We build handling and sealing cells for vehicle and appliance plants. We want a six-axis industrial robot arm of our own for them, floor-mounted and delivered with a dispensing lance and its air equipment.

1. We need 1,500 a year.
2. It carries 165 kg at the tool face. The wrist centre reaches 2,655 mm from the upright axis.
3. Axis speeds, from floor to tool, are 130, 115, 125, 180, 180 and 260°/s.
4. It works all round its base, with no dead sector. With the lance fitted, the tool tilts 110° either way from the forearm's line.
5. It returns to a taught point within 0.2 mm.
6. The complete robot weighs under 1,350 kg, the limit of our customers' lifting gear.
7. It stands on our floor plate. This has eight M20 anchors at (±275, ±205) and (±205, ±275) mm from the upright axis, and two 12 mm pins 290 mm forward and 130 mm to each side.
8. The tool face follows ISO 9409-1-125-6-M10.
9. Our cabinet supplies 200 V three-phase motor current, 90 V for brakes, 24 V for valves, and 5 V with RS-485 for position sensing. Its two cables end in size 24B heavy-duty plugs. Air is at 5 bar.
10. The arm stays put when power fails, and still knows its position when power returns.
11. It runs three shifts among dust and sealant spatter. Fitters must be able to regrease it in place, and to change the wrist on the line without taking down the arm.
12. Factory cost is at most €22,000, complete.
13. We are heavy-machine builders. We cannot grind gear teeth.

**Design reasoning**

**What the reach does to the shoulder**

The links are 312 mm from upright axis to shoulder, 1,075 mm to the elbow, then 225 mm up and 1,280 mm along to the wrist centre. With the lower arm 76° forward and the forearm stretched, the reach is 312 + 1,043 + 1,300 = 2,655 mm. The tool face lies 215 mm further out.

The payload weighs 1,620 N, so it alone loads the shoulder with 1,620 × 2.558 m = 4,140 N m. With the arm's own weight I estimate 9,000 N m.

**Springs behind the shoulder**

A drive without help would need a 9,000 N m reducer and a motor of 9,000 / (208 × 0.8) = 54 N m. A counterweight 0.8 m behind the axis that gives 5,000 N m weighs 640 kg, and takes the robot to about 1,750 kg. Both lose to a spring balancer of 87 kg.

Three nested springs, together 57 N/mm, pull a crank pin 230 mm from the shoulder. At the forward limit they are pressed 385 mm: 57 × 385 = 21.9 kN, on a lever of 228 mm, gives 5,000 N m. With the arm upright the pull passes within 2 mm of the axis and does nothing, as it should. The stress reaches an estimated 900 MPa, so the spring steel is oil-tempered 54SiCr6 wire. It must also be peened and preset, which the parts list doesn't ask for yet. A full forward stroke swings the stress between about 400 and 900 MPa, and the fatigue life under that is still to be worked out.

**Six drives**

All torques below assume 80% efficiency, or the reducer's rating if that is lower.

- J1 gives 22 × 144 × 0.8 = 2,530 N m, and 8,760 at peak. The payload's inertia is 165 × 2.87² = 1,360 kg m².
- J2 gives 4,900 N m. At full reach the balancer leaves it about 4,000, but with the lower arm some 40° forward about 4,500, because the springs' help falls faster than the load.
- J3 gives 3,724 N m. The payload takes 1,620 × 1.515 = 2,450, and the 69 kg of wrist and tool about 870. That leaves 400 N m for the forearm and elbow, which is tight.
- J4 and J5 give 1,100 and 1,000 N m. The payload asks 1,620 × 0.215 = 350.
- J6 gives 620 N m, which holds the payload 0.38 m off its axis.

Cycloidal reducers suit every axis, because their own bearings carry the next link. J2 and J3 use the same type of 30 N m motor. J4 to J6 use one type of 8 N m motor although they need different torques, and the J4 and J5 reducers share their outside diameters and main bearings. The cost limit decides this: fewer kinds to buy.

**Turning past a full circle**

A J1 motor on the axis would block the cables. It stands beside the axis instead and drives a hollow reducer through a 28:108 gear pair. The cables rise through a pipe of 88 mm bore. They twist over 550 mm, so 185° of swing is 336° per metre.

A fixed stop would cost part of the circle. A lever on the base gives way by 25° to each side before it meets a screw head, so J1 can swing ±185°.

**Wrist motors at the elbow**

If the J5 and J6 motors sat at the wrist, they would take 2 × 9.5 kg × 9.81 × 1.28 m = 240 N m of J3's last 400. They are also 130 mm square, and the forearm is 118 mm inside. All three wrist motors therefore sit on the back of the elbow's gearbox and drive concentric shafts: a 56 × 44 mm tube for J4, a 41 × 27 mm tube for J5 and a 15 mm shaft for J6. Two bearings in the middle tube steady the thin shaft. I estimate whirl at 7,000 rpm against 5,200 in use.

The forearm is a fixed tube, 142 mm across with 12 mm walls. Near its root the payload and wrist bend it with 2.54 kN m, and 2.54 × 10⁶ / 147,000 mm³ = 17 MPa. The J4 reducer sits at its front end.

In the wrist, mitre gears turn the two inner drives sideways to spur gears under a cover. The hand hangs on one side only, from the J5 reducer. A second cheek would add width where the arm enters a workpiece.

**Iron below, aluminium beyond**

Base, turret, lower arm and balancer case are cast iron: stiff, cheap and near the floor. From the elbow outward the housings are aluminium A356, heat-treated to T6, because their weight loads J3 or J2.

At 1,500 a year all of these are sand castings. Welded boxes would need many fitted plates and much labour, and permanent moulds for such large cored shapes would not repay themselves within the cost limit. Casting asks for draft, 4 mm of stock on machined faces, and openings that carry the cores. Brackets and plates are laser-cut sheet, and shafts are turned or sawn from stock.

**Gears that we cannot grind**

The spur gears are hobbed and case-hardened, with 0.1 mm of backlash a pair. Each pair stands ahead of a reducer, which divides the error. At J1 that leaves 0.1 / 135 / 37.34 × 2,870 = 0.06 mm at the tool face. The mitre gears are bought ground. The J4 and J5 motor pinions run at up to 29 m/s, which is fast for unground teeth: their load and noise must be calculated, and ground ones bought if they fail.

**Cables, air and lance**

No electric cable passes the wrist. The harness goes up the J1 pipe, loops into the hollow lower arm, and loops again to the elbow. Clips hold it on both sides of J1, J2 and J3. Loose fine-stranded cores take the twist.

Regulator and valve unit ride on the elbow. One hose in conduit hangs in a loop to the dispensing valve, whose inlet lies low so that the hose passes the forearm. The lance stands on an aluminium adapter, a post mitred at 30° and a short arm.

**Assembly and service**

1. The J1 reducer is bolted under the turret. Both are hoisted onto the base and bolted from inside it.
2. The lower arm, balancer, elbow and forearm follow. The springs are compressed in a press.
3. Motor pinions are pressed on before the encoder is fitted, with the shaft's rear end on an anvil, so that the motor bearings take no force.
4. The wrist is built on the bench. Sleeves on its two inputs slide over the forearm's shafts, and ten M10 screws hold it.
5. The air equipment and the lance are fitted. Then the harness is clamped, and the connector plate goes on last.

**Check against the brief**

- Volume: the processes suit 1,500 a year.
- Payload and reach: 2,655 mm is met. The payload isn't shown yet: J2 has about 400 N m to spare, 8% of its rating, and J3 almost nothing, both on estimated weights. These must be summed from the parts before release, and an axis that comes out over its rating needs a larger reducer, and J2 then a larger motor too, as 4,900 N m at its full speed already takes 12.3 kW. J3's margin must be confirmed by test. With the load's centre 300 mm beyond the face, J3 needs 2,940 + 870 = 3,810 N m before the forearm's weight, which is over its rating, and J2 about 4,990 of its 4,900. Such loads need a reduced reach, or larger reducers and a larger J2 motor; the buyer has still to say which.
- Speeds: the gearing gives them within the motors' top speeds, with J3 the tightest at 4,000 of 4,000 rpm. They are to be tested under full load: J3 then needs up to 3,724 N m × 2.18 rad/s / 0.8 = 10.1 kW, and J2 4,500 × 2.01 / 0.8 = 11.3 kW, about twice their motors' rated 5.5 kW. Both motors are therefore specified with a short-time rating of 11.5 kW for 3 s at 4,000 rpm; the longest stroke, J3's 259°, takes 2.1 s. At that rating they may draw at most the 40 A that the plug's contacts carry. At 200 V that is 13.9 kVA, enough if power factor times efficiency is at least 0.83. If no maker gives this rating, larger motors are needed within the same 40 A, at a cost in mass and money.
- All-round work: met, ±185°.
- Tilt: missed with the lance, because of its hose. The bare wrist tilts ±125°. On a tool post of 56 mm, the dispensing valve's pilot line would reach 21 mm into the forearm's front end at 110° and some J6 angles. The post is therefore 120 mm long. The extra 64 mm lift the valve by 64 × sin 110° = 60 mm, so at 110° and every J6 angle it clears the forearm by 39 mm and the grease nipple there by 21 mm. The price is a nozzle 566 mm from the wrist centre instead of 502, which magnifies the wrist's errors by 13% more. Beyond 110° the lance can still strike at some J6 angles, and the controller must bar those. The hose bends too tightly for long life at the extremes of J5 and J6 together. Before release it must be rerouted, with its tightest bend checked at those extremes; the model doesn't have the new route yet.
- Return within 0.2 mm: to be tested.
- Mass: met by estimate. The links add up to about 1,200 kg against the limit of 1,350, but 8% over my own budget of 1,110.
- Floor plate and tool face: met. The foot has eight 24 mm holes for the anchors and two reamed 12 mm holes at the brief's places; the tool face has six M10 on a 125 mm circle, an 80 mm pilot and a 10 mm pin hole.
- Supply: voltages (200, 90, 24 and 5 V), plugs (two of size 24B) and air (5 bar) are met. The largest motor current is 37 A at rated torque, and up to 40 A for 3 s, on 40 A contacts. Starts and stops take more for a moment, such as 27 × 76 / 22 = 93 A at J1's peak torque, so heating in the plug is to be tested with them. The bundle is sized for motors that do not all run at rated torque together.
- Power failure: met. J2's brake holds 35 × 208 = 7,280 N m against 4,500, and J3's holds 35 × 192 = 6,720 against about 3,700. Batteries keep the turn counts.
- Dust and spatter: O-rings at motor seats and caps, and lip seals at the tubes; to be tested.
- Wrist change: met by the ten screws, once the lance's hose is off.
- Greasing: met from base to elbow by nipples and outlet plugs. The J4 reducer has a nipple but no outlet plug of its own, and the hand has an outlet plug but no nipple, so it is to be tested whether grease passes through the wrist to and from them. If not, the reducer needs a plug and the hand a nipple.
- Cost: not costed. Before release it must be, from makers' quotes, against the €22,000. Shared motors and reducer parts, sand castings and unground spur gears serve it.

design.py (build123d, millimetres) builds the pieces and their assembly, and ends with product, the parts list, where each made piece names the folder of its shop programs. Its other words: bodies: what moves as one, the first standing still; joins: how the copies of a body hold; joints: a tree, each at 0 in the pose drawn; stops: copies that meet at the end of a range; loops: pins that close a linkage; couples: gears, screws, belts and cables; followers: pushed along until they touch; springs: their two ends; order: each copy with the way it comes from, and how far; show: about six seconds of the product at work; stands: false if it is held, hung or bolted down; mounted: what a wall, door or bench holds; pushed: stays until it is moved on; yearly: how many are made in a year; spec: the ratings, loads, sizes and flows of such a product; drives: what moves each axis; tools: tool points with their payload; harnesses: wires and cables with their ends, holds and runs, cut to length. Part 1 of 5:

FILE: design.py
"""Six-axis handling robot: 165 kg payload, 2655 mm reach, spring balancer, with a dispensing lance and its dress pack."""

import math
from collections import defaultdict
from typing import NamedTuple

from build123d import *
from build123d.topology import SkipClean


# ---------------------------------------------------------------- axes and pose
SHOULDER_OFFSET = 312  # J1 to J2, forward
SHOULDER_HEIGHT = 670  # floor to J2
ARM_LENGTH = 1075  # J2 to J3
ELBOW_OFFSET = 225  # J3 to the line of J4
FOREARM_LENGTH = 1280  # J3 to the wrist centre, along J4
FLANGE_DISTANCE = 215  # wrist centre to the tool face

SWING = 60  # J1: the turret, left of the base's front
LEAN = -50  # J2: the lower arm, forward of upright
PITCH = 11.5  # J3: the forearm, above level
ROLL = -20  # J4
BEND = 78  # J5, downward
TWIST = 41

# Each link is drawn in a frame of its own: x along the link, y along J2, J3 or J5.
BASE = Rot(0, 0, -SWING)
TURRET = Location()
ARM = Pos(SHOULDER_OFFSET, 0, SHOULDER_HEIGHT) * Rot(0, LEAN - 90, 0)
ELBOW = ARM * Pos(ARM_LENGTH, 0, 0) * Rot(0, 90 - LEAN - PITCH, 0)
FOREARM = ELBOW * Pos(0, 0, ELBOW_OFFSET)
WRIST = FOREARM * Pos(FOREARM_LENGTH, 0, 0) * Rot(ROLL, 0, 0)
HAND = WRIST * Rot(0, BEND, 0)
FLANGE = HAND * Rot(TWIST, 0, 0)

# ---------------------------------------------------------------- shop standards
DRAFT, DEEP_DRAFT, FORGING_DRAFT = 2, 1.2, 4  # degrees
STOCK = 4  # left on a casting's machined faces
LEAD_IN = 0.8  # chamfer at bores, spigots and shaft ends
PRESS = 0.02  # interference of a bearing's outer ring, and of a locating pin
HUB_GRIP = {15: 0.03, 19: 0.03, 30: 0.05, 35: 0.05, 40: 0.06, 55: 0.07}  # interference of a ground hub on its ground seat
END_PLAY = 0.2  # of the wrist's shafts, set by their spacer rings
CORD, GROOVE_WIDTH, GROOVE_DEPTH = 2, 3, 1.5  # every O-ring is squeezed by a quarter
CIRCLIPS = {68: (2.5, 6.1, 7.8, 1.5), 90: (3, 7.6, 8.6, 1.75)}  # DIN 472 by bore: thickness, width, height of the lugs, depth of the groove
BEND_FACTOR = 0.38  # where the neutral layer lies in a bend of one thickness' radius
SLIP = 0.05  # play of spigots in their bores
PITCHES = {3: 0.5, 4: 0.7, 5: 0.8, 6: 1, 8: 1.25, 10: 1.5, 12: 1.75, 16: 2, 20: 2.5, 24: 3}  # ISO 261, coarse
CLEARANCE = {3: 3.4, 4: 4.5, 5: 5.5, 6: 6.6, 8: 9, 10: 11, 12: 13.5, 16: 17.5, 20: 22}  # ISO 273, medium
HEADS = {3: (5.5, 2.5), 4: (7, 3), 5: (8.5, 4), 6: (10, 5), 8: (13, 6), 10: (16, 8), 12: (18, 10), 16: (24, 14), 20: (30, 17)}  # ISO 4762: head, key
WASHERS = {10: (20, 2), 12: (24, 2.5)}  # ISO 10673, hardened and captive: outside, thickness
KEYS = {15: (5, 5, 3), 35: (10, 8, 5), **dict.fromkeys((19, 30, 40, 55), (6, 6, 3.5))}  # DIN 6885 by shaft: width, height, depth; tubes take a smaller key
RIGHT, LEFT, FORE, AFT, UP, DOWN = (0, -1, 0), (0, 1, 0), (1, 0, 0), (-1, 0, 0), (0, 0, 1), (0, 0, -1)
ON_BASE = (Align.CENTER, Align.CENTER, Align.MIN)


# ---------------------------------------------------------------- sketches and bodies
def facing(way, x=0, y=0, z=0):
    """The plane through (x, y, z) that looks along way."""
    return Plane((x, y, z), x_dir=LEFT if way[0] else FORE, z_dir=way)


def polar(radius, angle):
    return radius * math.cos(math.radians(angle)), radius * math.sin(math.radians(angle))


def bolt_circle(count, d, start=0, without=()):
    return tuple(polar(d / 2, start + 360 * k / count) for k in range(count) if k not in without)


def oblong(x0, x1, y0, y1, radius=0):
    return [(x0, y0, radius), (x1, y0, radius), (x1, y1, radius), (x0, y1, radius)]


def outline(corners):
    """A face through corners (x, y) or (x, y, radius)."""
    with BuildSketch() as sketch:
        with BuildLine():
            Polyline(*[corner[:2] for corner in corners], close=True)
        make_face()
        for x, y, *radius in corners:
            if radius and radius[0]:
                fillet(sketch.vertices().sort_by_distance((x, y, 0))[0], radius[0])
    face = sketch.face()
    return face if face.normal_at().Z > 0 else -face


def turned(profile, plane=Plane.XY):
    """The profile (r, z) or (r, z, radius), revolved about the plane's normal."""
    with BuildPart() as body:
        revolve(Plane.XZ * outline(profile), Axis.Z)
    return plane * body.solid()


def ring(outer_d, inner_d, z0, z1, edge=0):
    """The profile of a ring or disc, its edges chamfered by edge."""
    outer, inner = outer_d / 2, inner_d / 2
    if not edge:
        return [(inner, z0), (outer, z0), (outer, z1), (inner, z1)]
    rim = [(outer - edge, z0), (outer, z0 + edge), (outer, z1 - edge), (outer - edge, z1)]
    return rim + ([(inner + edge, z1), (inner, z1 - edge), (inner, z0 + edge), (inner + edge, z0)] if inner else [(0, z1), (0, z0)])


def pad(corners, plane, *heights, edge=0, draft=DRAFT):
    """A drafted block on the plane with its top edge rounded; a negative height stands on the plane's back."""
    with BuildPart() as block:
        for height in heights:
            face = plane * outline(corners)
            extrude(face if height > 0 else -face, abs(height), taper=draft)
            if edge:
                fillet(block.faces().sort_by(Axis(plane.origin, plane.z_dir * height))[-1].edges(), edge)
    return block.solid()


def boss(d, plane, *heights, edge=3):
    """A round drafted boss, d across at the plane."""
    slope = math.tan(math.radians(DRAFT))
    low, high = min(0, *heights), max(0, *heights)
    below = [(0, low), (d / 2 + low * slope, low, edge)] if low else [(0, 0)]
    above = [(d / 2 - high * slope, high, edge), (0, high)] if high else [(0, 0)]
    return turned([*below, (d / 2, 0), *above], plane)


def leaning_ends(start, end, reach, plane):
    """A block between two levels of the plane, whose faces there lean away from a level parting."""
    parting = Plane(plane.origin, x_dir=plane.z_dir, z_dir=UP)
    return pad(oblong(start + 0.2, end - 0.2, -2 * reach, 2 * reach), parting, reach, -reach, draft=1.1)


def lying(profile, plane):
    """A revolved body whose axis lies in a level parting: both end faces lean away from it."""
    reach = max(point[0] for point in profile) + 5
    start, end = min(point[1] for point in profile), max(point[1] for point in profile)
    with BuildPart() as body:
        add(turned(profile, plane))
        add(leaning_ends(start, end, reach, plane), mode=Mode.INTERSECT)
    return body.solid()


def conic_corner(start, corner, end, bulge):
    return Edge.make_bezier(start, corner, end, weights=[1, (bulge - 0.5) / (1 - bulge), 1])


def cubic_corner(start, corner, end, bulge):
    """Nearly the conic, for bodies whose fullness changes along them."""
    handle = (bulge - 0.5) / 0.375
    return Edge.make_bezier(start, start + (corner - start) * handle, end + (corner - end) * handle, end)


def cross_section(x, y0, y1, z0, z1, full_above, full_below, mid, corner=cubic_corner):
    """A rounded outline across x, widest at the parting mid; fullness 2 is an ellipse and 6 nearly square."""
    y, half, edges = (y0 + y1) / 2, (y1 - y0) / 2, []
    for z, power, way in ((z1, full_above, 1), (z0, full_below, -1)):
        crown = half - min(math.tan(math.radians(DRAFT)) * abs(z - mid), 0.6 * half)
        hull = [Vector(x, y + way * across, level) for across, level in ((half, mid), (crown, z), (0, z), (-crown, z), (-half, mid))]
        edges += [corner(*arc, 0.5 ** (1 / power)) for arc in (hull[:3], hull[2:])]
    return Wire(edges)


def evened(rows, count):
    """Rows at even steps, on curves that pass through the given ones and never overshoot them."""
    steps = [math.hypot(b[0] - a[0], max(abs(v - u) for u, v in zip(a[1:], b[1:]))) for a, b in zip(rows, rows[1:])]
    rates = [[(v - u) / h for u, v in zip(a, b)] for a, b, h in zip(rows, rows[1:], steps)]
    inner = [[2 * p * q / (p + q) if p * q > 0 else 0 for p, q in zip(a, b)] for a, b in zip(rates, rates[1:])]
    slopes = [rates[0], *inner, rates[-1]]
    for i in range(count):
        along, k = i * sum(steps) / (count - 1), 0
        while k < len(steps) - 1 and along > steps[k]:
            along, k = along - steps[k], k + 1
        t, h = along / steps[k], steps[k]
        yield [(1 - t) ** 2 * ((1 + 2 * t) * a + t * h * p) + t * t * ((3 - 2 * t) * b + (t - 1) * h * q)
               for a, b, p, q in zip(rows[k], rows[k + 1], slopes[k], slopes[k + 1])]


def lofted(rows, plane, fullness=(), mid=0, count=24):
    """A smooth body along the plane's x through rows (x, y0, y1, z0, z1); where its fullness changes, each row ends in its own."""
    return Solid.make_loft([plane * cross_section(*row, *fullness, mid, conic_corner if fullness else cubic_corner) for row in evened(rows, count)])


def ruled(rows, plane, fullness):
    """A body that runs straight from each such row to the next."""
    return Solid.make_loft([plane * cross_section(*row, fullness, fullness, 0) for row in rows], ruled=True)


def arched(rows, count):
    """A smooth body that bends in the plane y = 0, through rows (inner x, z, outer x, z, near y, far y, near fullness, far fullness)."""
    sections, rows = [], list(evened(rows, count))
    for _ in range(2):  # each row is faired with its neighbours
        rows[1:-1] = [[(a + 2 * b + c) / 4 for a, b, c in zip(*three)] for three in zip(rows, rows[1:], rows[2:])]
    for x0, z0, x1, z1, near, far, full_near, full_far in rows:
        across = Vector(x1 - x0, 0, z1 - z0)
        plane = Plane((x0, 0, z0), x_dir=across.cross(Vector(LEFT)), z_dir=LEFT)
        sections.append(plane * cross_section(0, 0, across.length, near, far, full_far, full_near, 0))
    return Solid.make_loft(sections)


# ---------------------------------------------------------------- machined features; each plane looks out of the metal
class Facing(NamedTuple):
    """A round flat face, d across, cut down through rise; open inside bore, or round a spigot that is left standing."""
    plane: Plane
    d: float
    bore: float = 0
    rise: float = STOCK + 2
    spigot: float = 0

    def solids(self):
        return [turned(ring(self.d, self.spigot, 0, self.rise), self.plane)]


class BackFacing(NamedTuple):
    """The far side of a flange d across, faced by a disc cutter down to hub_d; this plane looks into the flange."""
    plane: Plane
    d: float
    hub_d: float
    width: float = 10

    def solids(self):
        return [turned(ring(self.d + 2, self.hub_d, -self.width, 0), self.plane)]


class Flat(NamedTuple):
    """A flat or slot that runs out at both ends along the plane's x."""
    plane: Plane
    length: float
    width: float
    rise: float = STOCK + 2

    def solids(self):
        corners = oblong(-self.length / 2, self.length / 2, -self.width / 2, self.width / 2)
        return [pad(corners, self.plane, self.rise, draft=0)]


class Slit(NamedTuple):
    """A saw cut along the plane's x, which enters at its y = 0 and goes depth toward +y; the plane is its deeper wall."""
    plane: Plane
    length: float
    depth: float
    width: float

    def solids(self):
        return [pad(oblong(-self.length / 2, self.length / 2, -1, self.depth), self.plane, self.width, draft=0)]


class Pocket(NamedTuple):
    """A square flat with round corners, for a pad that has walls beside it."""
    plane: Plane
    side: float
    corner: float
    rise: float = STOCK + 2

    def solids(self):
        half = self.side / 2
        return [pad(oblong(-half, half, -half, half, self.corner), self.plane, self.rise, draft=0)]


class Bore(NamedTuple):
    """A seat with a lead-in at its mouth, opened out from a hole that is already there."""
    plane: Plane
    d: float
    depth: float
    rough_d: float = 0

    def solids(self):
        r = self.d / 2
        return [turned([(0, -self.depth), (r, -self.depth), (r, -LEAD_IN), (r + LEAD_IN, 0), (0, 0)], self.plane)]


class RingGroove(NamedTuple):
    """A groove in a bore, for an O-ring or a circlip; the plane is its deeper wall."""
    plane: Plane
    bore: float
    width: float = GROOVE_WIDTH
    sink: float = GROOVE_DEPTH

    def solids(self):
        return [turned(ring(self.bore + 2 * self.sink, 0, 0, self.width), self.plane)]


class FaceGroove(NamedTuple):
    """A groove in a joint face, for an O-ring of bore d."""
    plane: Plane
    d: float

    def solids(self):
        return [turned(ring(self.d + CORD + GROOVE_WIDTH, self.d + CORD - GROOVE_WIDTH, -GROOVE_DEPTH, 0), self.plane)]


class Keyseat(NamedTuple):
    """A round-ended seat along the plane's x."""
    plane: Plane
    length: float
    width: float
    depth: float

    def solids(self):
        with BuildPart() as seat:
            with BuildSketch(self.plane.offset(1)):
                SlotOverall(self.length, self.width)
            extrude(amount=-self.depth - 1)
        return [seat.solid()]


class Holes(NamedTuple):
    """Drilled, tapped or reamed holes; a counterbore head_d across stands rise above the plane."""
    plane: Plane
    spots: tuple
    d: float
    depth: float
    kind: str = "drill"
    head_d: float = 0
    rise: float = 0
    pitch: float = 0
    passage: float = 0  # how deep the tap drill goes on

    @property
    def drill_d(self):
        return {"drill": self.d, "tap": self.d - self.pitch, "ream": self.d - 0.25}[self.kind]

    @property
    def drill_depth(self):
        return self.passage or self.depth + {"drill": 0, "tap": 3 * self.pitch, "ream": 2}[self.kind]

    def places(self):
        return [self.plane.location * Pos(*spot) for spot in self.spots]

    def solids(self):
        r, drill, top = self.d / 2, self.drill_d / 2, (self.head_d or self.d) / 2
        point = drill * math.tan(math.radians(20))
        profile = [(0, -self.drill_depth - point), (drill, -self.drill_depth), (drill, -self.depth), (r, -self.depth),
                   (r, 0), (top, 0), (top, self.rise), (0, self.rise)]
        hole = turned(list(dict.fromkeys(profile)))
        return [place * hole for place in self.places()]


CENTRE, BRACKET_SCREWS = ((0, 0),), ((0, 0), (20, 0))


def tapped(plane, spots, size, depth, pitch=0):
    return Holes(plane, spots, size, depth, "tap", pitch=pitch or PITCHES[size])


def for_screws(plane, spots, size, depth, sunk=0):
    """Clearance holes under heads that bear on the plane, counterbored from sunk above it."""
    return Holes(plane, spots, CLEARANCE[size], depth, head_d=HEADS[size][0] + 2 if sunk else 0, rise=sunk)


def grease_port(plane, depth, sunk=STOCK + 2):
    """An M10x1 port for a DIN 71412 nipple or a DIN 908 plug, and its passage; a raw face is spot-faced from sunk above it."""
    return Holes(plane, CENTRE, 10, 9, "tap", 18 if sunk else 0, sunk, 1, depth)


def bracket_seat(plane, rise=STOCK + 2):
    """Two spot faces under a cable bracket's foot, and its tapped holes."""
    return [Holes(plane, ((-26, 0), (13, 0)), 0, 0, head_d=50, rise=rise), tapped(plane, BRACKET_SCREWS, 6, 12)]


BUFFER_D, BUFFER_HEIGHT, BUFFER_STUD = 40, 20, 16  # of the stops, which stand 2 to 5 degrees beyond the controller's limits


def buffer_thread(seat):
    return tapped(seat, CENTRE, 10, BUFFER_STUD + 3)


def circlip_groove(plane, bore):
    thickness, *_, sink = CIRCLIPS[bore]
    return RingGroove(plane, bore, thickness + 0.15, sink)


def tight(shaft_d):
    """The bore of a hub that is pressed onto this shaft."""
    return shaft_d - HUB_GRIP[shaft_d]


def keyseat(shaft_d, z, length):
    """The seat of a key on the +x side of a shaft along z."""
    width, _, depth = KEYS[shaft_d]
    return Keyseat(Plane((shaft_d / 2, 0, z), x_dir=UP, z_dir=FORE), length, width, depth)


def machine(cuts):
    """Cuts faces and seats, then all holes, into the piece that is being built."""
    holes = [solid for cut in cuts if isinstance(cut, Holes) for solid in cut.solids()]
    with SkipClean():
        for cut in cuts:
            if not isinstance(cut, Holes):
                add(cut.solids(), mode=Mode.SUBTRACT, clean=False)
        if holes:
            add(holes, mode=Mode.SUBTRACT, clean=False)


def hub_keyway(shaft_d):
    """Width of a hub's keyway, and how far its floor lies from the axis."""
    width, height, depth = KEYS[shaft_d]
    return width, shaft_d / 2 + height - depth + 0.3


def key_block(shaft_d, z0, z1, play=0, through=False):
    """A hub's keyway along z, which may go through a rib; less the play over it, the key that a bought shaft comes with."""
    width, reach = hub_keyway(shaft_d)
    return pad(oblong(0 if through else shaft_d / 2 - 3, reach - play, -width / 2, width / 2), Plane.XY.offset(z0), z1 - z0, draft=0)


SPLINE_MODULE, SPLINE_TEETH = 2, 16  # DIN 5480, 35 x 2


def spline(z0, z1):
    """A splined shaft end along z, and the hub that fits it."""
    pitch, half = SPLINE_MODULE * SPLINE_TEETH / 2, 90 / SPLINE_TEETH
    side = [(pitch - 0.35 * SPLINE_MODULE, 1.4 * half), (pitch + 0.65 * SPLINE_MODULE, 0.6 * half)]  # straight flanks
    tooth = [(radius, -angle) for radius, angle in side] + side[::-1]
    corners = [polar(radius, angle + 360 * k / SPLINE_TEETH) for k in range(SPLINE_TEETH) for radius, angle in tooth]
    return pad(corners, Plane.XY.offset(z0), z1 - z0, draft=0)


# ---------------------------------------------------------------- servo motors: flange face on z = 0, shaft toward +z
class Motor(NamedTuple):
    name: str
    rating: str
    square: float
    length: float  # without the encoder cap
    flange: float
    spigot_d: float
    bolt_d: float
    screw: int
    shaft_d: int
    shaft: float
    end_thread: int
    cap_d: float
    cap_height: float
    sockets: dict  # the knee of each angled socket
    socket_way: tuple
    torque: float
    peak: float
    amps: float  # at its rated torque
    kg: float
    cap: str

    @property
    def bolts(self):
        return bolt_circle(4, self.bolt_d, 45)

    @property
    def cap_screws(self):
        return bolt_circle(4, self.cap_d - 14, 45)

    @property
    def flange_seal(self):
        return FaceGroove(facing(UP), round(self.spigot_d + 6))

    @property
    def cap_seal(self):
        return FaceGroove(facing(DOWN, z=-self.length), self.cap_d - 28)

    @property
    def socket_d(self):
        return {"power": 40 if self.amps > 20 else 26, "signal": 16}  # M40 or M23, and M12

    def socket(self, which):
        """The mouth of the power or signal socket."""
        return Plane(self.sockets[which], x_dir=FORE, z_dir=self.socket_way).offset(SOCKET_REACH)


ARM_MOTOR = Motor("Arm motor", "AC servo motor 200 V 5.5 kW, 30 N m, 4000 rpm, 174 flange, splined shaft, with 90 V brake of 35 N m, "
                  "short-time rating 11.5 kW for 3 s at 4000 rpm and at most 40 A",
                  174, 237, 18, 114.3, 200, 12, 35, 79, 10, 170, 42, {"power": (123, 0, -157), "signal": (123, 0, -211)}, LEFT,
                  30, 100, 37, 29, "Arm motor cap")
SWING_MOTOR = ARM_MOTOR._replace(name="Swing motor", rating="AC servo motor 200 V 4.5 kW, 22 N m, 4000 rpm, 174 flange, with 90 V brake of 35 N m",
                                 length=200, sockets={"power": (123, 0, -120), "signal": (123, 0, -174)}, torque=22, peak=76, amps=27, kg=23)
WRIST_MOTOR = Motor("Wrist motor", "AC servo motor 200 V 2.2 kW, 8 N m, 6000 rpm, 130 flange, with 90 V brake of 8 N m",
                    130, 146, 12, 110, 145, 8, 19, 45, 6, 118, 32, {"power": (87, -11, -36), "signal": (87, 16, -36)}, DOWN,
                    8, 22, 15, 9.5, "Wrist motor cap")
SOCKET_REACH = 26
MOTOR_SPIGOT, MOTOR_SHOULDER = 5, 7  # in front of the flange
BOARD_D, BOARD_THICKNESS, BOARD_STANDOFF = 66, 1.6, 6
BOARD_SCREWS = bolt_circle(3, 56, 60)
CAP_WALL, CAP_RIM, CAP_FILLET = 2.5, 3, 2


def make_motor_frame(motor):
    half, room, corner = motor.square / 2, motor.square / 2 - 10, motor.square * 0.29
    octagon = [(half, half - corner), (half - corner, half), (corner - half, half), (-half, half - corner)]
    octagon = [(x, y, 4) for x, y in octagon] + [(-x, -y, 4) for x, y in octagon]
    bearing, back = motor.shaft_d + 2, -motor.length
    with BuildPart() as frame:
        extrude(outline(octagon), -motor.length)
        extrude(outline(oblong(-half, half, -half, half, 12)), -motor.flange)
        add(turned(ring(motor.spigot_d - SLIP, 0, -1, MOTOR_SPIGOT, 0.5)))
        for which, d in motor.socket_d.items():
            mouth = motor.socket(which)
            knee = mouth.offset(-SOCKET_REACH)
            add(turned(ring(d + 4, 0, half - knee.origin.X - 3, d / 2 + 2, 1), Plane(knee.origin, z_dir=FORE)))
            add(turned(ring(d, 0, -SOCKET_REACH, 0), mouth))
        shaft = motor.shaft_d / 2 + 4
        add(turned([(0, back), (shaft, back), (shaft, back + 6), (bearing, back + 6), (bearing, back + 20), (room, back + 20), (room, -24),
                    (bearing, -24), (bearing, -10), (shaft, -10), (shaft, MOTOR_SPIGOT), (0, MOTOR_SPIGOT)]), mode=Mode.SUBTRACT)
        add([turned(ring(CLEARANCE[motor.screw], 0, -motor.flange, 0), facing(UP, *spot)) for spot in motor.bolts], mode=Mode.SUBTRACT)
        machine([motor.flange_seal, motor.cap_seal, *motor_threads(motor)])
    return frame.part


def motor_threads(motor):
    back = facing(DOWN, z=-motor.length)
    return [tapped(back, motor.cap_screws, 4, 10), tapped(back, BOARD_SCREWS, 3, 8)]


def rotor_threads(motor):
    return [tapped(facing(UP, z=motor.shaft), CENTRE, motor.end_thread, 2.5 * motor.end_thread)]


def make_motor_stator(motor):
    outer, inner, front, back = motor.square / 2 - 10, motor.square / 4 + 1, -26, 56 - motor.length
    with BuildPart() as stator:
        add(turned(ring(2 * outer, 2 * inner, back + 12, front - 12)))
        add(turned(oblong(inner + 3, outer - 4, back, front, 5)))  # end windings
    return stator.part


def make_motor_brake(motor):
    with BuildPart() as brake:
        add(turned(ring(motor.square - 20, motor.shaft_d + 7, 20 - motor.length, 42 - motor.length, 1)))  # coil and springs
        add(turned(ring(motor.square - 36, motor.shaft_d + 7, 42 - motor.length, 52 - motor.length)))  # disc pack
    return brake.part


def make_motor_bearing(motor):
    return make_bearing(motor.shaft_d + 6, 2 * motor.shaft_d + 4, 14)


def make_motor_rotor(motor):
    with BuildPart() as rotor:
        add(turned(ring(motor.shaft_d, 0, 0, motor.shaft, LEAD_IN)))
        if motor is ARM_MOTOR:
            add(spline(0, motor.shaft), mode=Mode.INTERSECT)
        else:
            add(key_block(motor.shaft_d, MOTOR_SHOULDER + 6, motor.shaft - 4, 0.3))
        add(turned(ring(motor.shaft_d + 6, 0, 4 - motor.length, MOTOR_SHOULDER)))
        add(turned(ring(motor.square / 2, 0, 68 - motor.length, -38)))  # magnets
        add(turned(ring(8, 0, -motor.length - 3, 4 - motor.length)))  # the encoder's magnet
        machine(rotor_threads(motor))
    return rotor.part


def cap_profile(motor, inset=0):
    """The outside of an encoder cap's dome, or its inside one wall further in."""
    r, step, top = motor.cap_d / 2 - 13 - inset, motor.cap_height * 0.7 - inset, motor.cap_height - inset
    crown = motor.cap_d * 0.29 - inset
    return [(0, 0), (r, 0), (r - 2, step, 5 - inset), (crown, step, CAP_FILLET + inset), (crown - 2, top, CAP_FILLET + CAP_WALL - inset), (0, top)]


def make_encoder_cap(motor):
    with BuildPart() as cap:
        add(turned(cap_profile(motor)))
        add(boss(motor.cap_d, Plane.XY, CAP_RIM, edge=1))
        fillet(cap.edges().filter_by_position(Axis.Z, CAP_RIM - 0.01, CAP_RIM + 0.01).sort_by(SortBy.LENGTH)[0], CAP_FILLET)
        add(turned(cap_profile(motor, CAP_WALL)), mode=Mode.SUBTRACT)
        with Locations(*motor.cap_screws):
            Hole(CLEARANCE[4] / 2)
    return cap.part


def make_encoder_board():
    with BuildPart() as board:
        Cylinder(BOARD_D / 2, BOARD_THICKNESS, align=ON_BASE)
        with Locations(*BOARD_SCREWS):
            Hole(1.6)
    return board.part


# ---------------------------------------------------------------- cycloidal reducers: the flange's input side on z = 0, output toward +z
class Reducer(NamedTuple):
    name: str
    flange_d: float
    flange: float
    body_d: float
    spigot: float  # how far the body stands out on the input side
    height: float  # to the output face
    output_d: float
    case_bolts: tuple
    case_screw: int
    output_bolts: tuple
    output_screw: int
    input_d: float
    ratio: float
    rated: float
    kg: float
    dowel_angle: float = 0  # on the output's bolt circle
    hub: float = 0  # how far a hub for a narrower link stands out of the output

    @property
    def face(self):
        return facing(UP, z=self.height + self.hub)

    @property
    def disc_room(self):
        return [round(share * (self.spigot + self.height)) - self.spigot for share in DISC_SHARES]

    @property
    def dowel_d(self):
        return min(self.output_screw, 10)

    def dowel_hole(self, plane, way=-1):
        """In the link whose face lies on this plane, against the output; or, with way 1, in the output itself."""
        return Holes(plane, (polar(math.hypot(*self.output_bolts[0]), way * self.dowel_angle),), self.dowel_d, self.dowel_d + 1, "ream")

    @property
    def seal_d(self):
        return self.body_d - 2 * GROOVE_DEPTH

    @property
    def race_d(self):
        return round(self.output_d * 0.92)

    @property
    def posts(self):
        return bolt_circle(12, (self.output_d + self.input_d) / 2, 15)

    @property
    def post_d(self):
        return round(self.output_d * 0.09)

    @property
    def bearing_width(self):
        return round(0.1 * (self.spigot + self.height))


DISC_SHARES = (0.24, 0.54)  # of a reducer's length, between which its discs lie
J1_REDUCER = Reducer("J1 reducer", 520, 35, 460, 44, 85, 420, bolt_circle(24, 490, 7.5), 16, bolt_circle(12, 285, 15), 16, 150, 37.34, 4900, 140)
J2_REDUCER = Reducer("J2 reducer", 325, 36, 284, 25, 112, 250, bolt_circle(24, 304, 7.5), 12, bolt_circle(12, 196, 15), 16, 54, 208, 4900, 57)
J3_REDUCER = Reducer("J3 reducer", 295, 35, 255, 22, 109, 222, bolt_circle(16, 276, 11.25), 12, bolt_circle(12, 176, 15), 16, 54, 192, 3724, 44)
J4_REDUCER = Reducer("J4 reducer", 204, 35, 170, 30, 43, 158, bolt_circle(12, 188, 15), 8, bolt_circle(12, 140, 15, (5, 6)), 10, 72, 108, 1100, 13, 180)
J5_REDUCER = J4_REDUCER._replace(name="J5 reducer", flange=16, spigot=0, height=J4_REDUCER.spigot + J4_REDUCER.height, hub=15,
                                 case_bolts=bolt_circle(12, 188, without=(6,)), output_bolts=tuple(polar(50, 180 + 29 * k) for k in range(-4, 5)),
                                 output_screw=12, input_d=44, ratio=41, rated=1000, kg=12.5, dowel_angle=32)
J5_HUB_D, J5_NOTCH_D = 118, 44
J6_REDUCER = Reducer("J6 reducer", 190, 26, 150, 18, 47, 130, bolt_circle(8, 171, 22.5), 8, bolt_circle(12, 104, 15), 8, 40, 45, 620, 9, 30)
REDUCERS = (J1_REDUCER, J2_REDUCER, J3_REDUCER, J4_REDUCER, J5_REDUCER, J6_REDUCER)
HOLLOW_REDUCERS = (J1_REDUCER, J4_REDUCER, J5_REDUCER)
REDUCER_INPUTS = {J2_REDUCER: (35, -113, -39), J3_REDUCER: (35, -53, 21), J4_REDUCER: (55, -30, 37), J6_REDUCER: (15, -18, 14)}  # bore, from, to
OUTPUT_PROUD = 8  # of the case
CENTRE_GEAR_SCREWS = bolt_circle(6, 128)
OPEN_FROM_ABOVE = (4, 5, 6, 7, 13, 14, 15, 19)  # holes of the J1 case; the turret covers the others, and their screws go in from below
J1_BOLTS_ABOVE = tuple(J1_REDUCER.case_bolts[k] for k in OPEN_FROM_ABOVE)
J1_BOLTS_BELOW = tuple((x, -y) for x, y in J1_REDUCER.case_bolts if (x, y) not in J1_BOLTS_ABOVE)


def case_threads(reducer):
    """The three large cases are tapped; the screws of the wrist's pass through them, and so do those under J1."""
    spots = J1_BOLTS_ABOVE if reducer is J1_REDUCER else reducer.case_bolts
    return [tapped(facing(DOWN), spots, reducer.case_screw, reducer.flange)] if reducer in REDUCERS[:3] else []


def case_holes(reducer):
    spots = J1_BOLTS_BELOW if reducer is J1_REDUCER else reducer.case_bolts
    return [] if reducer in REDUCERS[1:3] else [for_screws(facing(UP, z=reducer.flange), spots, reducer.case_screw, reducer.flange)]


def carrier_threads(reducer):
    return [tapped(reducer.face, reducer.output_bolts, reducer.output_screw, 1.8 * reducer.output_screw)]


def seal_groove(reducer):
    """Where the O-ring lies on the case's pilot; J5's pilot is on the side of its output."""
    return reducer.flange + 8 if reducer is J5_REDUCER else -8


def make_reducer_case(reducer):
    low, high = reducer.disc_room
    groove = seal_groove(reducer)
    with BuildPart() as case:
        add(turned(ring(reducer.body_d - SLIP, reducer.output_d + 1, -reducer.spigot, reducer.height - OUTPUT_PROUD, LEAD_IN)))
        add(turned(ring(reducer.flange_d, reducer.body_d - 6, 0, reducer.flange, LEAD_IN)))
        add(turned(ring(reducer.output_d + 2, reducer.output_d - 4, low, high)))  # pin ring
        add(turned(ring(reducer.body_d, reducer.seal_d, groove - GROOVE_WIDTH / 2, groove + GROOVE_WIDTH / 2)), mode=Mode.SUBTRACT)
        if reducer is J5_REDUCER:
            with Locations((CROSS_X, 0)):
                Hole(J5_NOTCH_D / 2)
        machine([*case_threads(reducer), *case_holes(reducer)])
    return case.part


def make_reducer_carrier(reducer):
    low, high = reducer.disc_room
    bore, width = reducer.input_d + 0.1, reducer.bearing_width
    with BuildPart() as carrier:
        add(turned(ring(reducer.output_d - SLIP, bore, high + width, reducer.height, LEAD_IN)))
        add(turned(ring(reducer.race_d, bore, high, high + width + 1)))
        with Locations(*[(x, y, low) for x, y in reducer.posts]):
            Cylinder(reducer.post_d / 2, high - low, align=ON_BASE)
        add(turned(ring(reducer.race_d, bore, low - width - 1, low)))
        add(turned(ring(reducer.output_d - SLIP, bore, -reducer.spigot, low - width, LEAD_IN)))
        if reducer.hub:
            add(turned(ring(J5_HUB_D - SLIP, bore, reducer.height - 2, reducer.height + reducer.hub, LEAD_IN)))
        if reducer not in HOLLOW_REDUCERS:
            add(turned(ring(bore + 4, 0, reducer.height - 4, reducer.height)))
        machine([*carrier_threads(reducer), reducer.dowel_hole(reducer.face, 1)])
    return carrier.part


def disc_thickness(reducer):
    low, high = reducer.disc_room
    return (high - low - 1) / 2


def eccentrics(reducer, bore=0):
    """The crank of an input shaft, which lies in the discs between the carrier's two plates."""
    low, high = reducer.disc_room
    return turned(ring(reducer.input_d + 8, bore, low + SLIP, high - SLIP))


def make_reducer_disc(reducer):
    with BuildPart() as disc:
        add(turned(ring(reducer.output_d - 5, reducer.input_d + 8.2, 0, disc_thickness(reducer), 0.5)))
        with Locations(*reducer.posts):
            Hole(reducer.post_d / 2 + 1.5)
    return disc.part


def make_reducer_bearing(reducer):  # angular contact, one each side of the discs
    return make_bearing(reducer.race_d, reducer.output_d + 1, reducer.bearing_width)


def make_reducer_input(reducer):
    """The input shaft, splined for a motor, or bored and keyed for the shaft that drives it."""
    bore, start, end = REDUCER_INPUTS[reducer]
    with BuildPart() as shaft:
        add(turned(ring(reducer.input_d, 0, start, reducer.height - 6, LEAD_IN)))
        add(eccentrics(reducer))
        if bore == ARM_MOTOR.shaft_d:
            add(spline(start, end), mode=Mode.SUBTRACT)
        else:
            add(Bore(facing(DOWN, z=start), bore + 0.02, end - start).solids(), mode=Mode.SUBTRACT)
            add(key_block(bore, start, end), mode=Mode.SUBTRACT)
    return shaft.part


J1_INPUT_PROUD = 50
J1_INPUT_THREADS = [tapped(facing(DOWN, z=-J1_INPUT_PROUD), CENTRE_GEAR_SCREWS, 8, 18)]


def make_j1_input():  # a sleeve round the cable pipe
    with BuildPart() as sleeve:
        add(turned(ring(J1_REDUCER.input_d, 106, -J1_INPUT_PROUD, J1_REDUCER.height - 6, LEAD_IN)))
        add(eccentrics(J1_REDUCER, 120))
        machine(J1_INPUT_THREADS)
    return sleeve.part


def make_j5_input():  # hollow for the shaft of J6, with a keyed stub for its wheel
    with BuildPart() as shaft:
        add(turned(ring(J5_REDUCER.input_d, 19, -2, J5_REDUCER.height - 6)))
        add(eccentrics(J5_REDUCER, 30))
        add(turned(ring(35, 19, -16, -1, 0.5)))
        add(key_block(35, -15, -2, 0.3))
    return shaft.part


# ---------------------------------------------------------------- standard parts
def make_screw(size, length):
    """ISO 4762."""
    head, key = HEADS[size]
    with BuildPart() as screw:
        add(turned([(0, -length), (size / 2 - 0.5, -length), (size / 2, 0.5 - length), (size / 2, 0), (head / 2, 0),
                    (head / 2, size * 0.9), (head / 2 - size * 0.1, size), (0, size)]))
        with BuildSketch(Plane.XY.offset(size)):
            RegularPolygon(key / 2, 6, major_radius=False)
        extrude(amount=-0.55 * size, mode=Mode.SUBTRACT)
    return screw.part


def make_washer_screw(size, length):
    """ISO 4762 with a captive washer, for heads that bear on aluminium; the washer stands on z = 0."""
    outside, thickness = WASHERS[size]
    with BuildPart() as screw:
        Cylinder(outside / 2, thickness, align=ON_BASE)
        with Locations((0, 0, thickness)):
            add(make_screw(size, length))
    return screw.part


def make_bearing(bore, outside, width):
    """A ball bearing in one piece, with the recess between its rings."""
    third = (outside - bore) / 3
    with BuildPart() as bearing:
        add(turned(ring(outside, bore, 0, width, 0.3)))
        for z in (0, width - 0.5):
            add(turned(ring(outside - third, bore + third, z, z + 0.5)), mode=Mode.SUBTRACT)
    return bearing.part


def make_sleeve(bore, outside, length):
    """A bush, spacer or washer."""
    with BuildPart() as sleeve:
        Cylinder(outside / 2, length, align=ON_BASE)
        Hole(bore / 2)
    return sleeve.part


def make_key(shaft_d, length):
    """DIN 6885 A."""
    width, height, _ = KEYS[shaft_d]
    with BuildPart() as key:
        with BuildSketch():
            SlotOverall(length, width)
        extrude(amount=height)
    return key.part


def make_o_ring(bore):
    with BuildPart() as seal:
        Torus((bore + CORD) / 2, CORD / 2)
    return seal.part


def make_circlip(bore):
    """DIN 472, as it sits in its groove."""
    thickness, width, lug, sink = CIRCLIPS[bore]
    r = bore / 2 + sink
    with BuildPart() as clip:
        with BuildSketch():
            Circle(r)
            with Locations((0, -0.2 * width)):
                Circle(r - 0.8 * width, mode=Mode.SUBTRACT)
            with Locations((0, -r)):
                Rectangle(20, 2 * lug)
                Rectangle(8, 3 * lug, mode=Mode.SUBTRACT)
            Circle(r, mode=Mode.INTERSECT)
            with Locations((-7, lug - 3 - r), (7, lug - 3 - r)):
                Circle(1.25, mode=Mode.SUBTRACT)  # for the pliers
        extrude(amount=thickness)
    return clip.part


def make_shaft_seal(shaft_d, outside, width):
    """DIN 3760 A, its open side toward +z."""
    r, rim = shaft_d / 2, outside / 2
    with BuildPart() as seal:
        add(turned([(r + 2, 0), (rim, 0), (rim, width), (rim - 2, width), (rim - 2, 2.5), (r + 3.5, 2.5), (r + 3.5, width - 1),
                    (r + 2, width - 1), (r, width * 0.7)]))
    return seal.part


def make_grease_nipple():
    """DIN 71412 A, M10x1."""
    with BuildPart() as nipple:
        add(turned([(0, -5.5), (5, -5.5), (5, 0), (3, 3), (2.4, 4.5), (2.4, 6), (3.2, 7), (3.2, 8), (1.6, 10.5), (0, 10.5)]))
        with BuildSketch():
            RegularPolygon(5.5, 6, major_radius=False)
        extrude(amount=3)
    return nipple.part


def make_drain_plug():
    """DIN 908, M10x1."""
    with BuildPart() as plug:
        add(turned([(0, -7), (5, -7), (5, 0), (7, 0), (7, 3), (0, 3)]))
        with BuildSketch(Plane.XY.offset(3)):
            RegularPolygon(2.5, 6, major_radius=False)
        extrude(amount=-5, mode=Mode.SUBTRACT)
    return plug.part


# ---------------------------------------------------------------- base: x toward its front
BASE_TOP = 215
BASE_WALL, BASE_ROOF, FOOT = 16, 38, 34
FOOT_OUTLINE = oblong(-315, 315, -315, 315, 45)
BASE_CONE = (288, 250)  # radius at the foot and at the roof
TUNNEL_END, TUNNEL_HALF, TUNNEL_TOP = -470, 185, 232  # the connector housing at the rear
BASE_RIBS = (-110, 110)
ANCHORS = tuple((sx * x, sy * y) for x, y in ((275, 205), (205, 275)) for sx in (1, -1) for sy in (1, -1))  # for M20
ANCHOR_HOLES = Holes(facing(UP, z=FOOT - 2), ANCHORS, 24, FOOT, head_d=44, rise=4)
PIPE_D, PIPE_BORE, PIPE_BOTTOM, PIPE_TOP = 100, 88, 190, 404
PANEL = facing(AFT, TUNNEL_END, 0, 118)
PANEL_OPENING = oblong(-140, 140, -70, 70, 15)
PANEL_SCREWS = tuple((x, y) for x in (-152, 0, 152) for y in (-84, 84))
BASE_BRACKET = Plane((-187, 25, 160), x_dir=FORE, z_dir=DOWN)  # its clip faces the connector opening
EARTH_BOSS = facing(AFT, -435, 60, 170)  # just behind that opening, and left bare of paint
BASE_SEAL = FaceGroove(facing(UP, z=BASE_TOP), 193)
J1_OUTPUT_BOLTS = for_screws(facing(DOWN, z=BASE_TOP - 45), J1_REDUCER.output_bolts, J1_REDUCER.output_screw, 46, 5)
# J1 turns more than once round, so its stop is a lever on the tunnel, which the turret's dog swings against either of two screw heads
DOG_RADIUS, DOG_LENGTH, DOG_SCREW = 282, 50, 20
LEVER_SEAT, LEVER_LENGTH, LEVER_WIDTH, LEVER_SWING, LEVER_POST = facing(UP, -430, 0, TUNNEL_TOP - STOCK), 195, 36, 25, 150
LEVER_POST_ANGLE = LEVER_SWING + math.degrees(math.asin((LEVER_WIDTH + HEADS[DOG_SCREW][0]) / 2 / LEVER_POST))
LEVER_POSTS = tapped(LEVER_SEAT, tuple(polar(LEVER_POST, way * LEVER_POST_ANGLE) for way in (-1, 1)), DOG_SCREW, 34)
PIVOT_D, PIVOT_SHOULDER, PIVOT_STUD = 16, 16, 16
FIXTURE_HOLE = 8  # the large castings are bolted down through such holes to be milled
FOOT_HOLES = Holes(facing(DOWN), tuple((x, y) for x in (-268, 268) for y in (-268, 268)), FIXTURE_HOLE, FOOT + 2)
EYE_BOLT_HOLES = tapped(facing(UP, z=FOOT), FOOT_HOLES.spots, 20, FOOT + 6)  # the same holes, opened out to hoist the robot by
SEAT_HOLES = Holes(facing(UP, z=BASE_TOP + 5 + STOCK), bolt_circle(8, 370, 22.5), FIXTURE_HOLE, BASE_ROOF + 21)  # outside the O-ring
BASE_CUTS = [
    Flat(facing(DOWN, -80), 810, 650),
    Holes(facing(DOWN), ((290, -130), (290, 130)), 12, 16, "ream"),  # locating holes
    Facing(BASE_BRACKET, 74),
    tapped(BASE_BRACKET, BRACKET_SCREWS, 6, 12),
    J1_OUTPUT_BOLTS,
    Facing(facing(UP, z=BASE_TOP + 5), 456, 90),
    Bore(facing(UP, z=BASE_TOP + 5), J1_REDUCER.output_d, 5, 90),
    Bore(facing(UP, z=BASE_TOP), PIPE_D, BASE_TOP - PIPE_BOTTOM, 86),
    J1_REDUCER.dowel_hole(BASE_SEAL.plane),
    BASE_SEAL,
    Flat(Plane((-370, 0, LEVER_SEAT.origin.Z), x_dir=LEFT), 2 * TUNNEL_HALF, 230),
    tapped(LEVER_SEAT, CENTRE, 12, PIVOT_STUD + 4),
    LEVER_POSTS,
    FOOT_HOLES,
    ANCHOR_HOLES,
    Flat(PANEL, 2 * TUNNEL_HALF + 20, 250),
    tapped(PANEL, PANEL_SCREWS, 6, 12),
    Facing(EARTH_BOSS, 30),
    tapped(EARTH_BOSS, CENTRE, 6, 12),
]


def base_body():
    (foot, roof), floor = BASE_CONE, Plane.XY.offset(-STOCK)
    with BuildPart() as body:
        add(pad(FOOT_OUTLINE, floor, FOOT + STOCK, edge=6))
        add(turned([(0, 0), (foot + 14, 0), (foot + 14, FOOT - 1), (foot, FOOT + 8, 12), (roof, BASE_TOP - 10, 18), (224, BASE_TOP - 10, 4),
                    (222, BASE_TOP + 5 + STOCK), (0, BASE_TOP + 5 + STOCK)]))
        add(pad(oblong(TUNNEL_END - 14, -262, -TUNNEL_HALF, TUNNEL_HALF, 21), floor, TUNNEL_TOP + STOCK, edge=10))
        add(pad(oblong(-330, -120, 6 - TUNNEL_HALF, TUNNEL_HALF - 6, 24), floor, BASE_TOP - 10, edge=12))
        for x in BASE_RIBS:
            add(pad([(-308, 20), (308, 20), (308, 55, 10), (215, 195, 10), (-215, 195, 10), (-308, 55, 10)], facing(FORE, x), 16, -16, draft=0)
                & pad(oblong(x - 14, x + 14, -330, 330), floor, BASE_TOP))
        split(bisect_by=PANEL.offset(STOCK), keep=Keep.BOTTOM)
    return body.part


def base_cores():
    """The hollow of cone and tunnel, with its prints in the foot, the pipe's hole and the connector opening."""
    (foot, roof), inside = BASE_CONE, TUNNEL_HALF - BASE_WALL - 5
    floor, under = Plane.XY.offset(-40), BASE_TOP - 10 - BASE_ROOF
    lug, ceiling = EARTH_BOSS.origin, Plane.XY.offset(TUNNEL_TOP - BASE_WALL + 1)
    with BuildPart() as core:
        add(turned([(0, -40), (foot - BASE_WALL + 14, -40), (roof - BASE_WALL + 5, under, 14), (0, under)]))
        add(pad(oblong(TUNNEL_END + 17, -150, -inside, inside, 20), floor, under + 22, edge=8))
        add(pad(oblong(TUNNEL_END + 15, -280, -inside - 4, inside + 4, 20), floor, TUNNEL_TOP - BASE_WALL + 40, edge=8))
        split(bisect_by=Plane.XY.offset(-STOCK), keep=Keep.TOP)
        add(boss(68, BASE_BRACKET.offset(-8), 8 + STOCK), mode=Mode.SUBTRACT)
        add(pad(oblong(lug.X - 20, lug.X + 24, lug.Y - 14, lug.Y + 14, 4), ceiling, lug.Z - 12 - ceiling.origin.Z), mode=Mode.SUBTRACT)
        add([boss(36, LEVER_SEAT, -36), *[boss(48, Plane(place), -54) for place in LEVER_POSTS.places()]], mode=Mode.SUBTRACT)
        add(boss(92, facing(UP, z=BASE_TOP - 50), 90))
        add(pad(PANEL_OPENING, PANEL.offset(10), TUNNEL_END - 10 + STOCK - lug.X, draft=0))
    return [core.solid()]


def make_base():
    with BuildPart() as base:
        add(base_body())
        for core in base_cores():
            add(core, mode=Mode.SUBTRACT)
        machine([SEAT_HOLES, *BASE_CUTS])
        machine([EYE_BOLT_HOLES])
    return base.part


# ---------------------------------------------------------------- turret: parted on y = 0
TABLE_D, TABLE_BOTTOM, TABLE_TOP, DOME_TOP = 564, 300, 368, 410
J1_MODULE, J1_PINION_TEETH, CENTRE_GEAR_TEETH = 2.5, 28, 108
J1_MOTOR_SEAT = facing(UP, *polar(J1_MODULE * (J1_PINION_TEETH + CENTRE_GEAR_TEETH) / 2, -95), 474)
J2_MOTOR_SEAT = facing(RIGHT, SHOULDER_OFFSET, -45, SHOULDER_HEIGHT)
J2_SEAT = facing(LEFT, SHOULDER_OFFSET, 75, SHOULDER_HEIGHT)
SHOULDER_D, CHEEK = 350, 28  # the far face of the cheek
TRUNNION_X, TRUNNION_Z, BALANCER_Y, TRUNNION_D, TRUNNION_SPAN = -305, 640, 265, 40, 330
NEAR_EAR, FAR_EAR = -42, BALANCER_Y + TRUNNION_SPAN / 2 + 50  # their outer faces
EAR_D = 160
# The cheek rises from the table's rear, arches over the cables, and spreads into a buttress under the shoulder
CHEEK_ROWS = [
    (-90, 350, -262, 350, -125, 60, 2.4, 3), (-122, 388, -284, 384, -92, 42, 2.7, 4), (-144, 436, -302, 426, -66, 30, 3, 5),
    (-152, 520, -308, 525, -52, CHEEK, 3, 5), (-150, 600, -330, 630, -44, CHEEK, 3, 5), (-138, 670, -304, 732, -41, CHEEK, 3, 5),
    (-108, 702, -165, 745, -37, CHEEK, 3, 5), (-55, 711, -65, 755, -35, CHEEK, 3, 5), (15, 709, 40, 786, -37, CHEEK, 3, 5),
    (71, 683, 160, 824, -39, CHEEK, 3, 5), (90, 625, 280, 740, -40, CHEEK, 3, 5), (94, 555, 320, 590, -43, 30, 3, 4),
    (96, 505, 324, 505, -62, 62, 2.7, 2.7), (96, 455, 320, 452, -122, 122, 2.3, 2.3), (84, 400, 312, 398, -188, 188, 2.2, 2.2),
    (56, 345, 298, 345, -215, 215, 2.2, 2.2), (40, 312, 278, 312, -190, 190, 2.2, 2.2)]
PEDESTAL_BACK = -78  # the J1 motor's pedestal is widest here; it has a waist, and flares into the table
PEDESTAL_ROWS = [  # z, x from and to, y from and to, fullness behind and in front
    (356, -165, 135, -274, -66, 2, 2.6), (376, -136, 106, -262, -66, 2, 2.8), (400, -114, 84, -250, -66, 2, 3), (422, -110, 80, -251, -66, 2, 3.4),
    (446, -117, 87, -267, -66, 2, 4.6), (464, -120, 90, -273, -66, 2, 5), (480, -118, 88, -271, -66, 2, 5)]
FAR_EAR_OUTLINE = [(-316, 384, 14), (-165, 384, 14), (-235, 705, 60), (-380, 705, 60), (-380, 590, 50), (-308, 535, 50)]
# The bridge passes under the balancer; its keel grows out of the table's rim, and keeps the far ear in line with the near one
BRIDGE = [(302, -272, 20), (366, -272, 12), (366, -314, 20), (440, -314, 20), (440, -160, 20), (302, -160, 20)]
BRIDGE_ROOM, BRIDGE_ROOM_D, BRIDGE_WINDOW_D = facing(LEFT, -218, 100, 380), 56, 36  # cored from its far end and through a window in its top
BUTTRESS_ROOM = [(335, 115, 200, -92, 92), (358, 116, 206, -98, 98), (382, 119, 262, -146, 146), (412, 122, 282, -134, 134), (455, 132, 285, -80, 80),
                 (482, 134, 262, -44, 44), (524, 140, 198, -16, 16)]
LEG_ROOM = [(335, -214, -166, -44, 14), (360, -215, -165, -46, 14), (392, -258, -166, -50, 12), (440, -270, -176, -38, 6), (500, -268, -186, -30, 4)]
STOP_WEB = [(340, 503, 8), (440, 496, 40), (512, 518, 8), (512, 558, 8), (340, 558, 8)]
STOP_LUG = [(430, 500, 8), (509, 521, 8), (509, 555, 8), (442, 555, 8)]
STOP_SEAT = facing(UP, 487, 128, 548)
BACK_STOP = Plane((178, 0, 826), x_dir=FORE, z_dir=RIGHT).rotated((0, -28, 0))  # its x looks along the way that the arm's peg comes
BACK_STOP_LUG = [(-80, -25, 22), (0, -27, 7), (0, 27, 7), (-80, 25, 22)]
BACK_STOP_SEAT = Plane(BACK_STOP.location * Rot(0, DEEP_DRAFT, 0) * facing(FORE, z=-STOP_SEAT.origin.Y).location)  # on the lug's drafted face
DOG_SEAT = facing(DOWN, DOG_RADIUS, 0, TABLE_BOTTOM)
TURRET_EYE = facing(LEFT, 20, CHEEK - 2, 746)  # for a hoist ring, over the centre of gravity
EQUIPMENT_SEAT = facing(RIGHT, -270, NEAR_EAR, 542)
EAR_BORE, EAR_GAP = 50, 6  # the gap lies between an ear's raw face and the balancer
TRUNNION_SCREWS = bolt_circle(4, 70, 45)
PIPE_SEAL = facing(DOWN, z=384)
TABLE_BOLTS = for_screws(facing(UP, z=TABLE_TOP - 14), J1_BOLTS_ABOVE, 16, 56, 56)
J2_CASE_BOLTS = for_screws(J2_MOTOR_SEAT.offset(-15), J2_REDUCER.case_bolts, 12, 107, 38)

TURRET_BRACKET, ARCH_SEAT = Plane((5, 208, TABLE_TOP), x_dir=AFT), Plane((-28, CHEEK - 2, 728), x_dir=UP, z_dir=LEFT)
TURRET_PORTS = [facing(LEFT, 0, TABLE_D / 2 - 4, 346), facing(RIGHT, 0, 4 - TABLE_D / 2, 346),
                *[Plane(J2_MOTOR_SEAT.location * Pos(*spot)) for spot in ((106, 0), (0, 106))]]
CHEEK_HOLES = Holes(facing(RIGHT, 0, -56), ((-203, 600), (-203, 660), (-185, 710), (-85, 730), (108, 738), (132, 640)), FIXTURE_HOLE, 88)
RIM_HOLES = Holes(facing(DOWN, z=TABLE_BOTTOM), tuple(polar(266, angle) for angle in (60, 120, 150, -60, -105, -120)), FIXTURE_HOLE, TABLE_TOP - TABLE_BOTTOM + 4)


def trunnion_face(way, y):
    return facing(way, TRUNNION_X, y, TRUNNION_Z)


TURRET_CUTS = [
    Facing(facing(DOWN, z=TABLE_BOTTOM), TABLE_D + 10, 440),
    Bore(facing(DOWN, z=TABLE_BOTTOM), J1_REDUCER.body_d, J1_REDUCER.spigot + 0.5, 450),
    tapped(facing(DOWN, z=TABLE_BOTTOM), J1_BOLTS_BELOW, 16, 28),
    Facing(DOG_SEAT, 54),
    tapped(DOG_SEAT, CENTRE, DOG_SCREW, 34),
    Facing(PIPE_SEAL, 140, 100),
    Bore(PIPE_SEAL, 120, 12, 106),
    Flat(J1_MOTOR_SEAT, 220, 212, 16),
    Bore(J1_MOTOR_SEAT, SWING_MOTOR.spigot_d, 8, 100),
    tapped(J1_MOTOR_SEAT, SWING_MOTOR.bolts, 12, 25),
    TABLE_BOLTS,
    *bracket_seat(TURRET_BRACKET, 18),
    Facing(STOP_SEAT, BUFFER_D + 8, rise=8),
    buffer_thread(STOP_SEAT),
    Facing(J2_MOTOR_SEAT, 262, 90, 9),
    Bore(J2_MOTOR_SEAT, ARM_MOTOR.spigot_d, 8, 96),
    tapped(J2_MOTOR_SEAT, ARM_MOTOR.bolts, 12, 25),
    J2_CASE_BOLTS,
    tapped(EQUIPMENT_SEAT, CENTRE, 12, 20)._replace(head_d=20, rise=10),
    Facing(J2_SEAT, SHOULDER_D + 2, 260),
    Bore(J2_SEAT, J2_REDUCER.body_d, 28, 268),
    *[cut for face, depth in ((trunnion_face(RIGHT, NEAR_EAR), 76), (trunnion_face(LEFT, FAR_EAR), 52))
      for cut in (Facing(face, 112), Bore(face, EAR_BORE, depth, 40), tapped(face, TRUNNION_SCREWS, 8, 16))],
    *bracket_seat(ARCH_SEAT, 3),
    tapped(TURRET_EYE, CENTRE, 16, 30)._replace(head_d=36, rise=3),
    *[grease_port(port, 60) for port in TURRET_PORTS],
    RIM_HOLES,
]


def turret_body():
    side, shoulder = Plane.XZ, facing(LEFT, SHOULDER_OFFSET, 0, SHOULDER_HEIGHT)
    rim, hub, lobe = TABLE_D / 2, SHOULDER_D / 2, EAR_D / 2
    seat, face = J2_SEAT.origin.Y + STOCK, J2_MOTOR_SEAT.origin.Y - STOCK
    ear = BALANCER_Y - TRUNNION_SPAN / 2 - EAR_GAP
    with BuildPart() as body:
        add(turned([(0, TABLE_BOTTOM - STOCK), (rim, TABLE_BOTTOM - STOCK), (rim - 2, TABLE_TOP, 20), (192, TABLE_TOP + 8, 40),
                    (160, DOME_TOP - 8, 40), (0, DOME_TOP + 4)]))
        add(arched(CHEEK_ROWS, 40))
        add(turned([(0, NEAR_EAR + 5), (lobe - 2, NEAR_EAR + 5, 24), (lobe, 0), (lobe - 1, CHEEK + 2, 20), (0, CHEEK + 2)], trunnion_face(LEFT, 0)))
        add(turned([(0, face), (124, face, 3), (128, -34, 3), (hub - 2, -34, 8), (hub, 0), (hub - 3, seat), (0, seat)], shoulder))
        add(lofted(PEDESTAL_ROWS, Plane.ZX, mid=PEDESTAL_BACK, count=20))
        add(boss(108, trunnion_face(LEFT, 0), ear, NEAR_EAR - STOCK))
        add(Plane.ZX * pad(BRIDGE, Plane.XY, FAR_EAR - 10, draft=DEEP_DRAFT))
        add(pad(FAR_EAR_OUTLINE, side.offset(ear - 2 * BALANCER_Y), -40, edge=10))
        add(boss(104, trunnion_face(LEFT, FAR_EAR - 20), 20 + STOCK))
        add(pad(STOP_WEB, side, 22, -68, edge=4))
        add(pad(STOP_LUG, side, -150, edge=3, draft=DEEP_DRAFT))
        add(pad(BACK_STOP_LUG, BACK_STOP, -face, -156, edge=3, draft=DEEP_DRAFT))
        add(turned([(0, STOCK - 0.5), (23, STOCK - 0.5), (23, -56, 12), (0, -66)], DOG_SEAT))
        add(turned([(0, 1), (126, 1), (132.5, 7), (138, seat + 1), (0, seat + 1)], shoulder), mode=Mode.SUBTRACT)
        add(turned([(0, face - 1), (52, face - 1), (49, 0), (50, 2), (0, 2)], shoulder), mode=Mode.SUBTRACT)
    return body.part


def turret_cores():
    """The gear room of J1 with its openings, the eyes of the two ears, and the hollow of the bridge."""
    low, r, length = TABLE_BOTTOM - STOCK, BRIDGE_ROOM_D / 2, FAR_EAR + 20 - BRIDGE_ROOM.origin.Y
    with BuildPart() as room:
        add(turned([(0, low - 1), (226, low - 1), (226, 346), (224, 348), (149, 348), (146, 351), (146, 379), (143, 382),
                    (54, 382), (54, DOME_TOP + 20), (0, DOME_TOP + 20)]))
        add(turned(ring(102, 0, -134, 30), J1_MOTOR_SEAT))
        add([ruled(rows, Plane.ZX, 2.2) for rows in (BUTTRESS_ROOM, LEG_ROOM)])
    eyes = turned([(0, NEAR_EAR - 20), (20, NEAR_EAR - 20), (22, 28), (29, 32), (29, 380), (22, 400), (20, FAR_EAR + 20), (0, FAR_EAR + 20)],
                  trunnion_face(LEFT, 0))
    with BuildPart() as hollow:
        add(turned([(0, 0), (r, 0, 20), (r, length), (0, length)], BRIDGE_ROOM))
        add(turned(ring(BRIDGE_WINDOW_D, 0, 0, 100), facing(UP, *BRIDGE_ROOM.offset(BRIDGE_ROOM_D).origin)))
    return [room.solid(), eyes, hollow.solid()]


def make_turret():
    with BuildPart() as turret:
        add(turret_body())
        for core in turret_cores():
            add(core, mode=Mode.SUBTRACT)
        machine([CHEEK_HOLES, buffer_thread(BACK_STOP_SEAT), *TURRET_CUTS])
    return turret.part


# ---------------------------------------------------------------- lower arm: x from J2 to J3, z toward its back, parted in the balancer's plane
ARM_ROWS = [  # x, back, front, inner side, outer side
    (-180, -20, 36, 222, 305), (-165, -66, 82, 206, 320), (-120, -128, 144, 200, 326), (-60, -163, 180, 200, 328), (0, -172, 190, 200, 330),
    (70, -155, 191, 200, 338), (150, -105, 191, 200, 348), (240, -68, 190, 202, 353), (440, -58, 187, 208, 356), (640, -60, 184, 215, 356),
    (790, -74, 181, 222, 353), (900, -105, 177, 226, 348), (1000, -148, 170, 228, 338), (1075, -162, 163, 228, 332), (1135, -150, 150, 228, 330),
    (1190, -114, 114, 228, 328), (1225, -62, 62, 232, 320), (1237, -24, 24, 242, 305)]
ARM_ROOM = [(80, -60, 80, 240, 312), (120, -78, 150, 234, 326), (170, -72, 170, 216, 333), (240, -54, 176, 215, 339), (440, -45, 174, 221, 343), (640, -47, 171, 228, 343),
            (790, -60, 168, 235, 340), (900, -86, 160, 240, 333), (960, -84, 130, 266, 324), (1000, -50, 60, 272, 316)]
LOWER_HUB = facing(RIGHT, 0, J2_SEAT.origin.Y + J2_REDUCER.height)
ELBOW_SEAT_Y = 110
UPPER_HUB = facing(RIGHT, ARM_LENGTH, ELBOW_SEAT_Y + J3_REDUCER.height)
HUB_FLOOR, HUB_PILOT = 40, 6
ARM_HUBS = ((LOWER_HUB, J2_REDUCER, 240), (UPPER_HUB, J3_REDUCER, 214))  # seat, reducer, diameter of the cup for its bolts
CRANK, CRANK_ANGLE, CRANK_WIDTH, CRANK_PIN_D = 230, 93, 40, 35  # the balancer's pin
CRANK_X, CRANK_Z = polar(CRANK, CRANK_ANGLE)
CORE_HOLES = (facing(RIGHT, 280, 200, -64), facing(RIGHT, 762, 218, -60))
CORE_HOLE_D = 40
ARM_PADS = (oblong(487, 572, -108, -23, 8), oblong(402, 416, -102, -22, 5))  # seats for equipment
ARM_PAD_Y = 204
ARM_EYE = facing(RIGHT, 530, ARM_PAD_Y, -65)  # for a hoist ring
ARM_STOP = facing(RIGHT, 166, 215, -112)


def cup_floor(hub):
    return facing(LEFT, hub.origin.X, hub.origin.Y + HUB_FLOOR)


ARM_BOLTS = [for_screws(cup_floor(hub), reducer.output_bolts, reducer.output_screw, HUB_FLOOR + 1, STOCK + 1) for hub, reducer, _ in ARM_HUBS]
HUB_HOLES = [Holes(hub, bolt_circle(4, 128, without=(3,)), FIXTURE_HOLE, HUB_FLOOR + STOCK + 2) for hub in (LOWER_HUB, UPPER_HUB)]
ARM_BRACKETS = [Plane(cup_floor(hub).origin + (x, 0, -25), x_dir=DOWN, z_dir=LEFT) for hub, x in ((LOWER_HUB, 20), (UPPER_HUB, -10))]
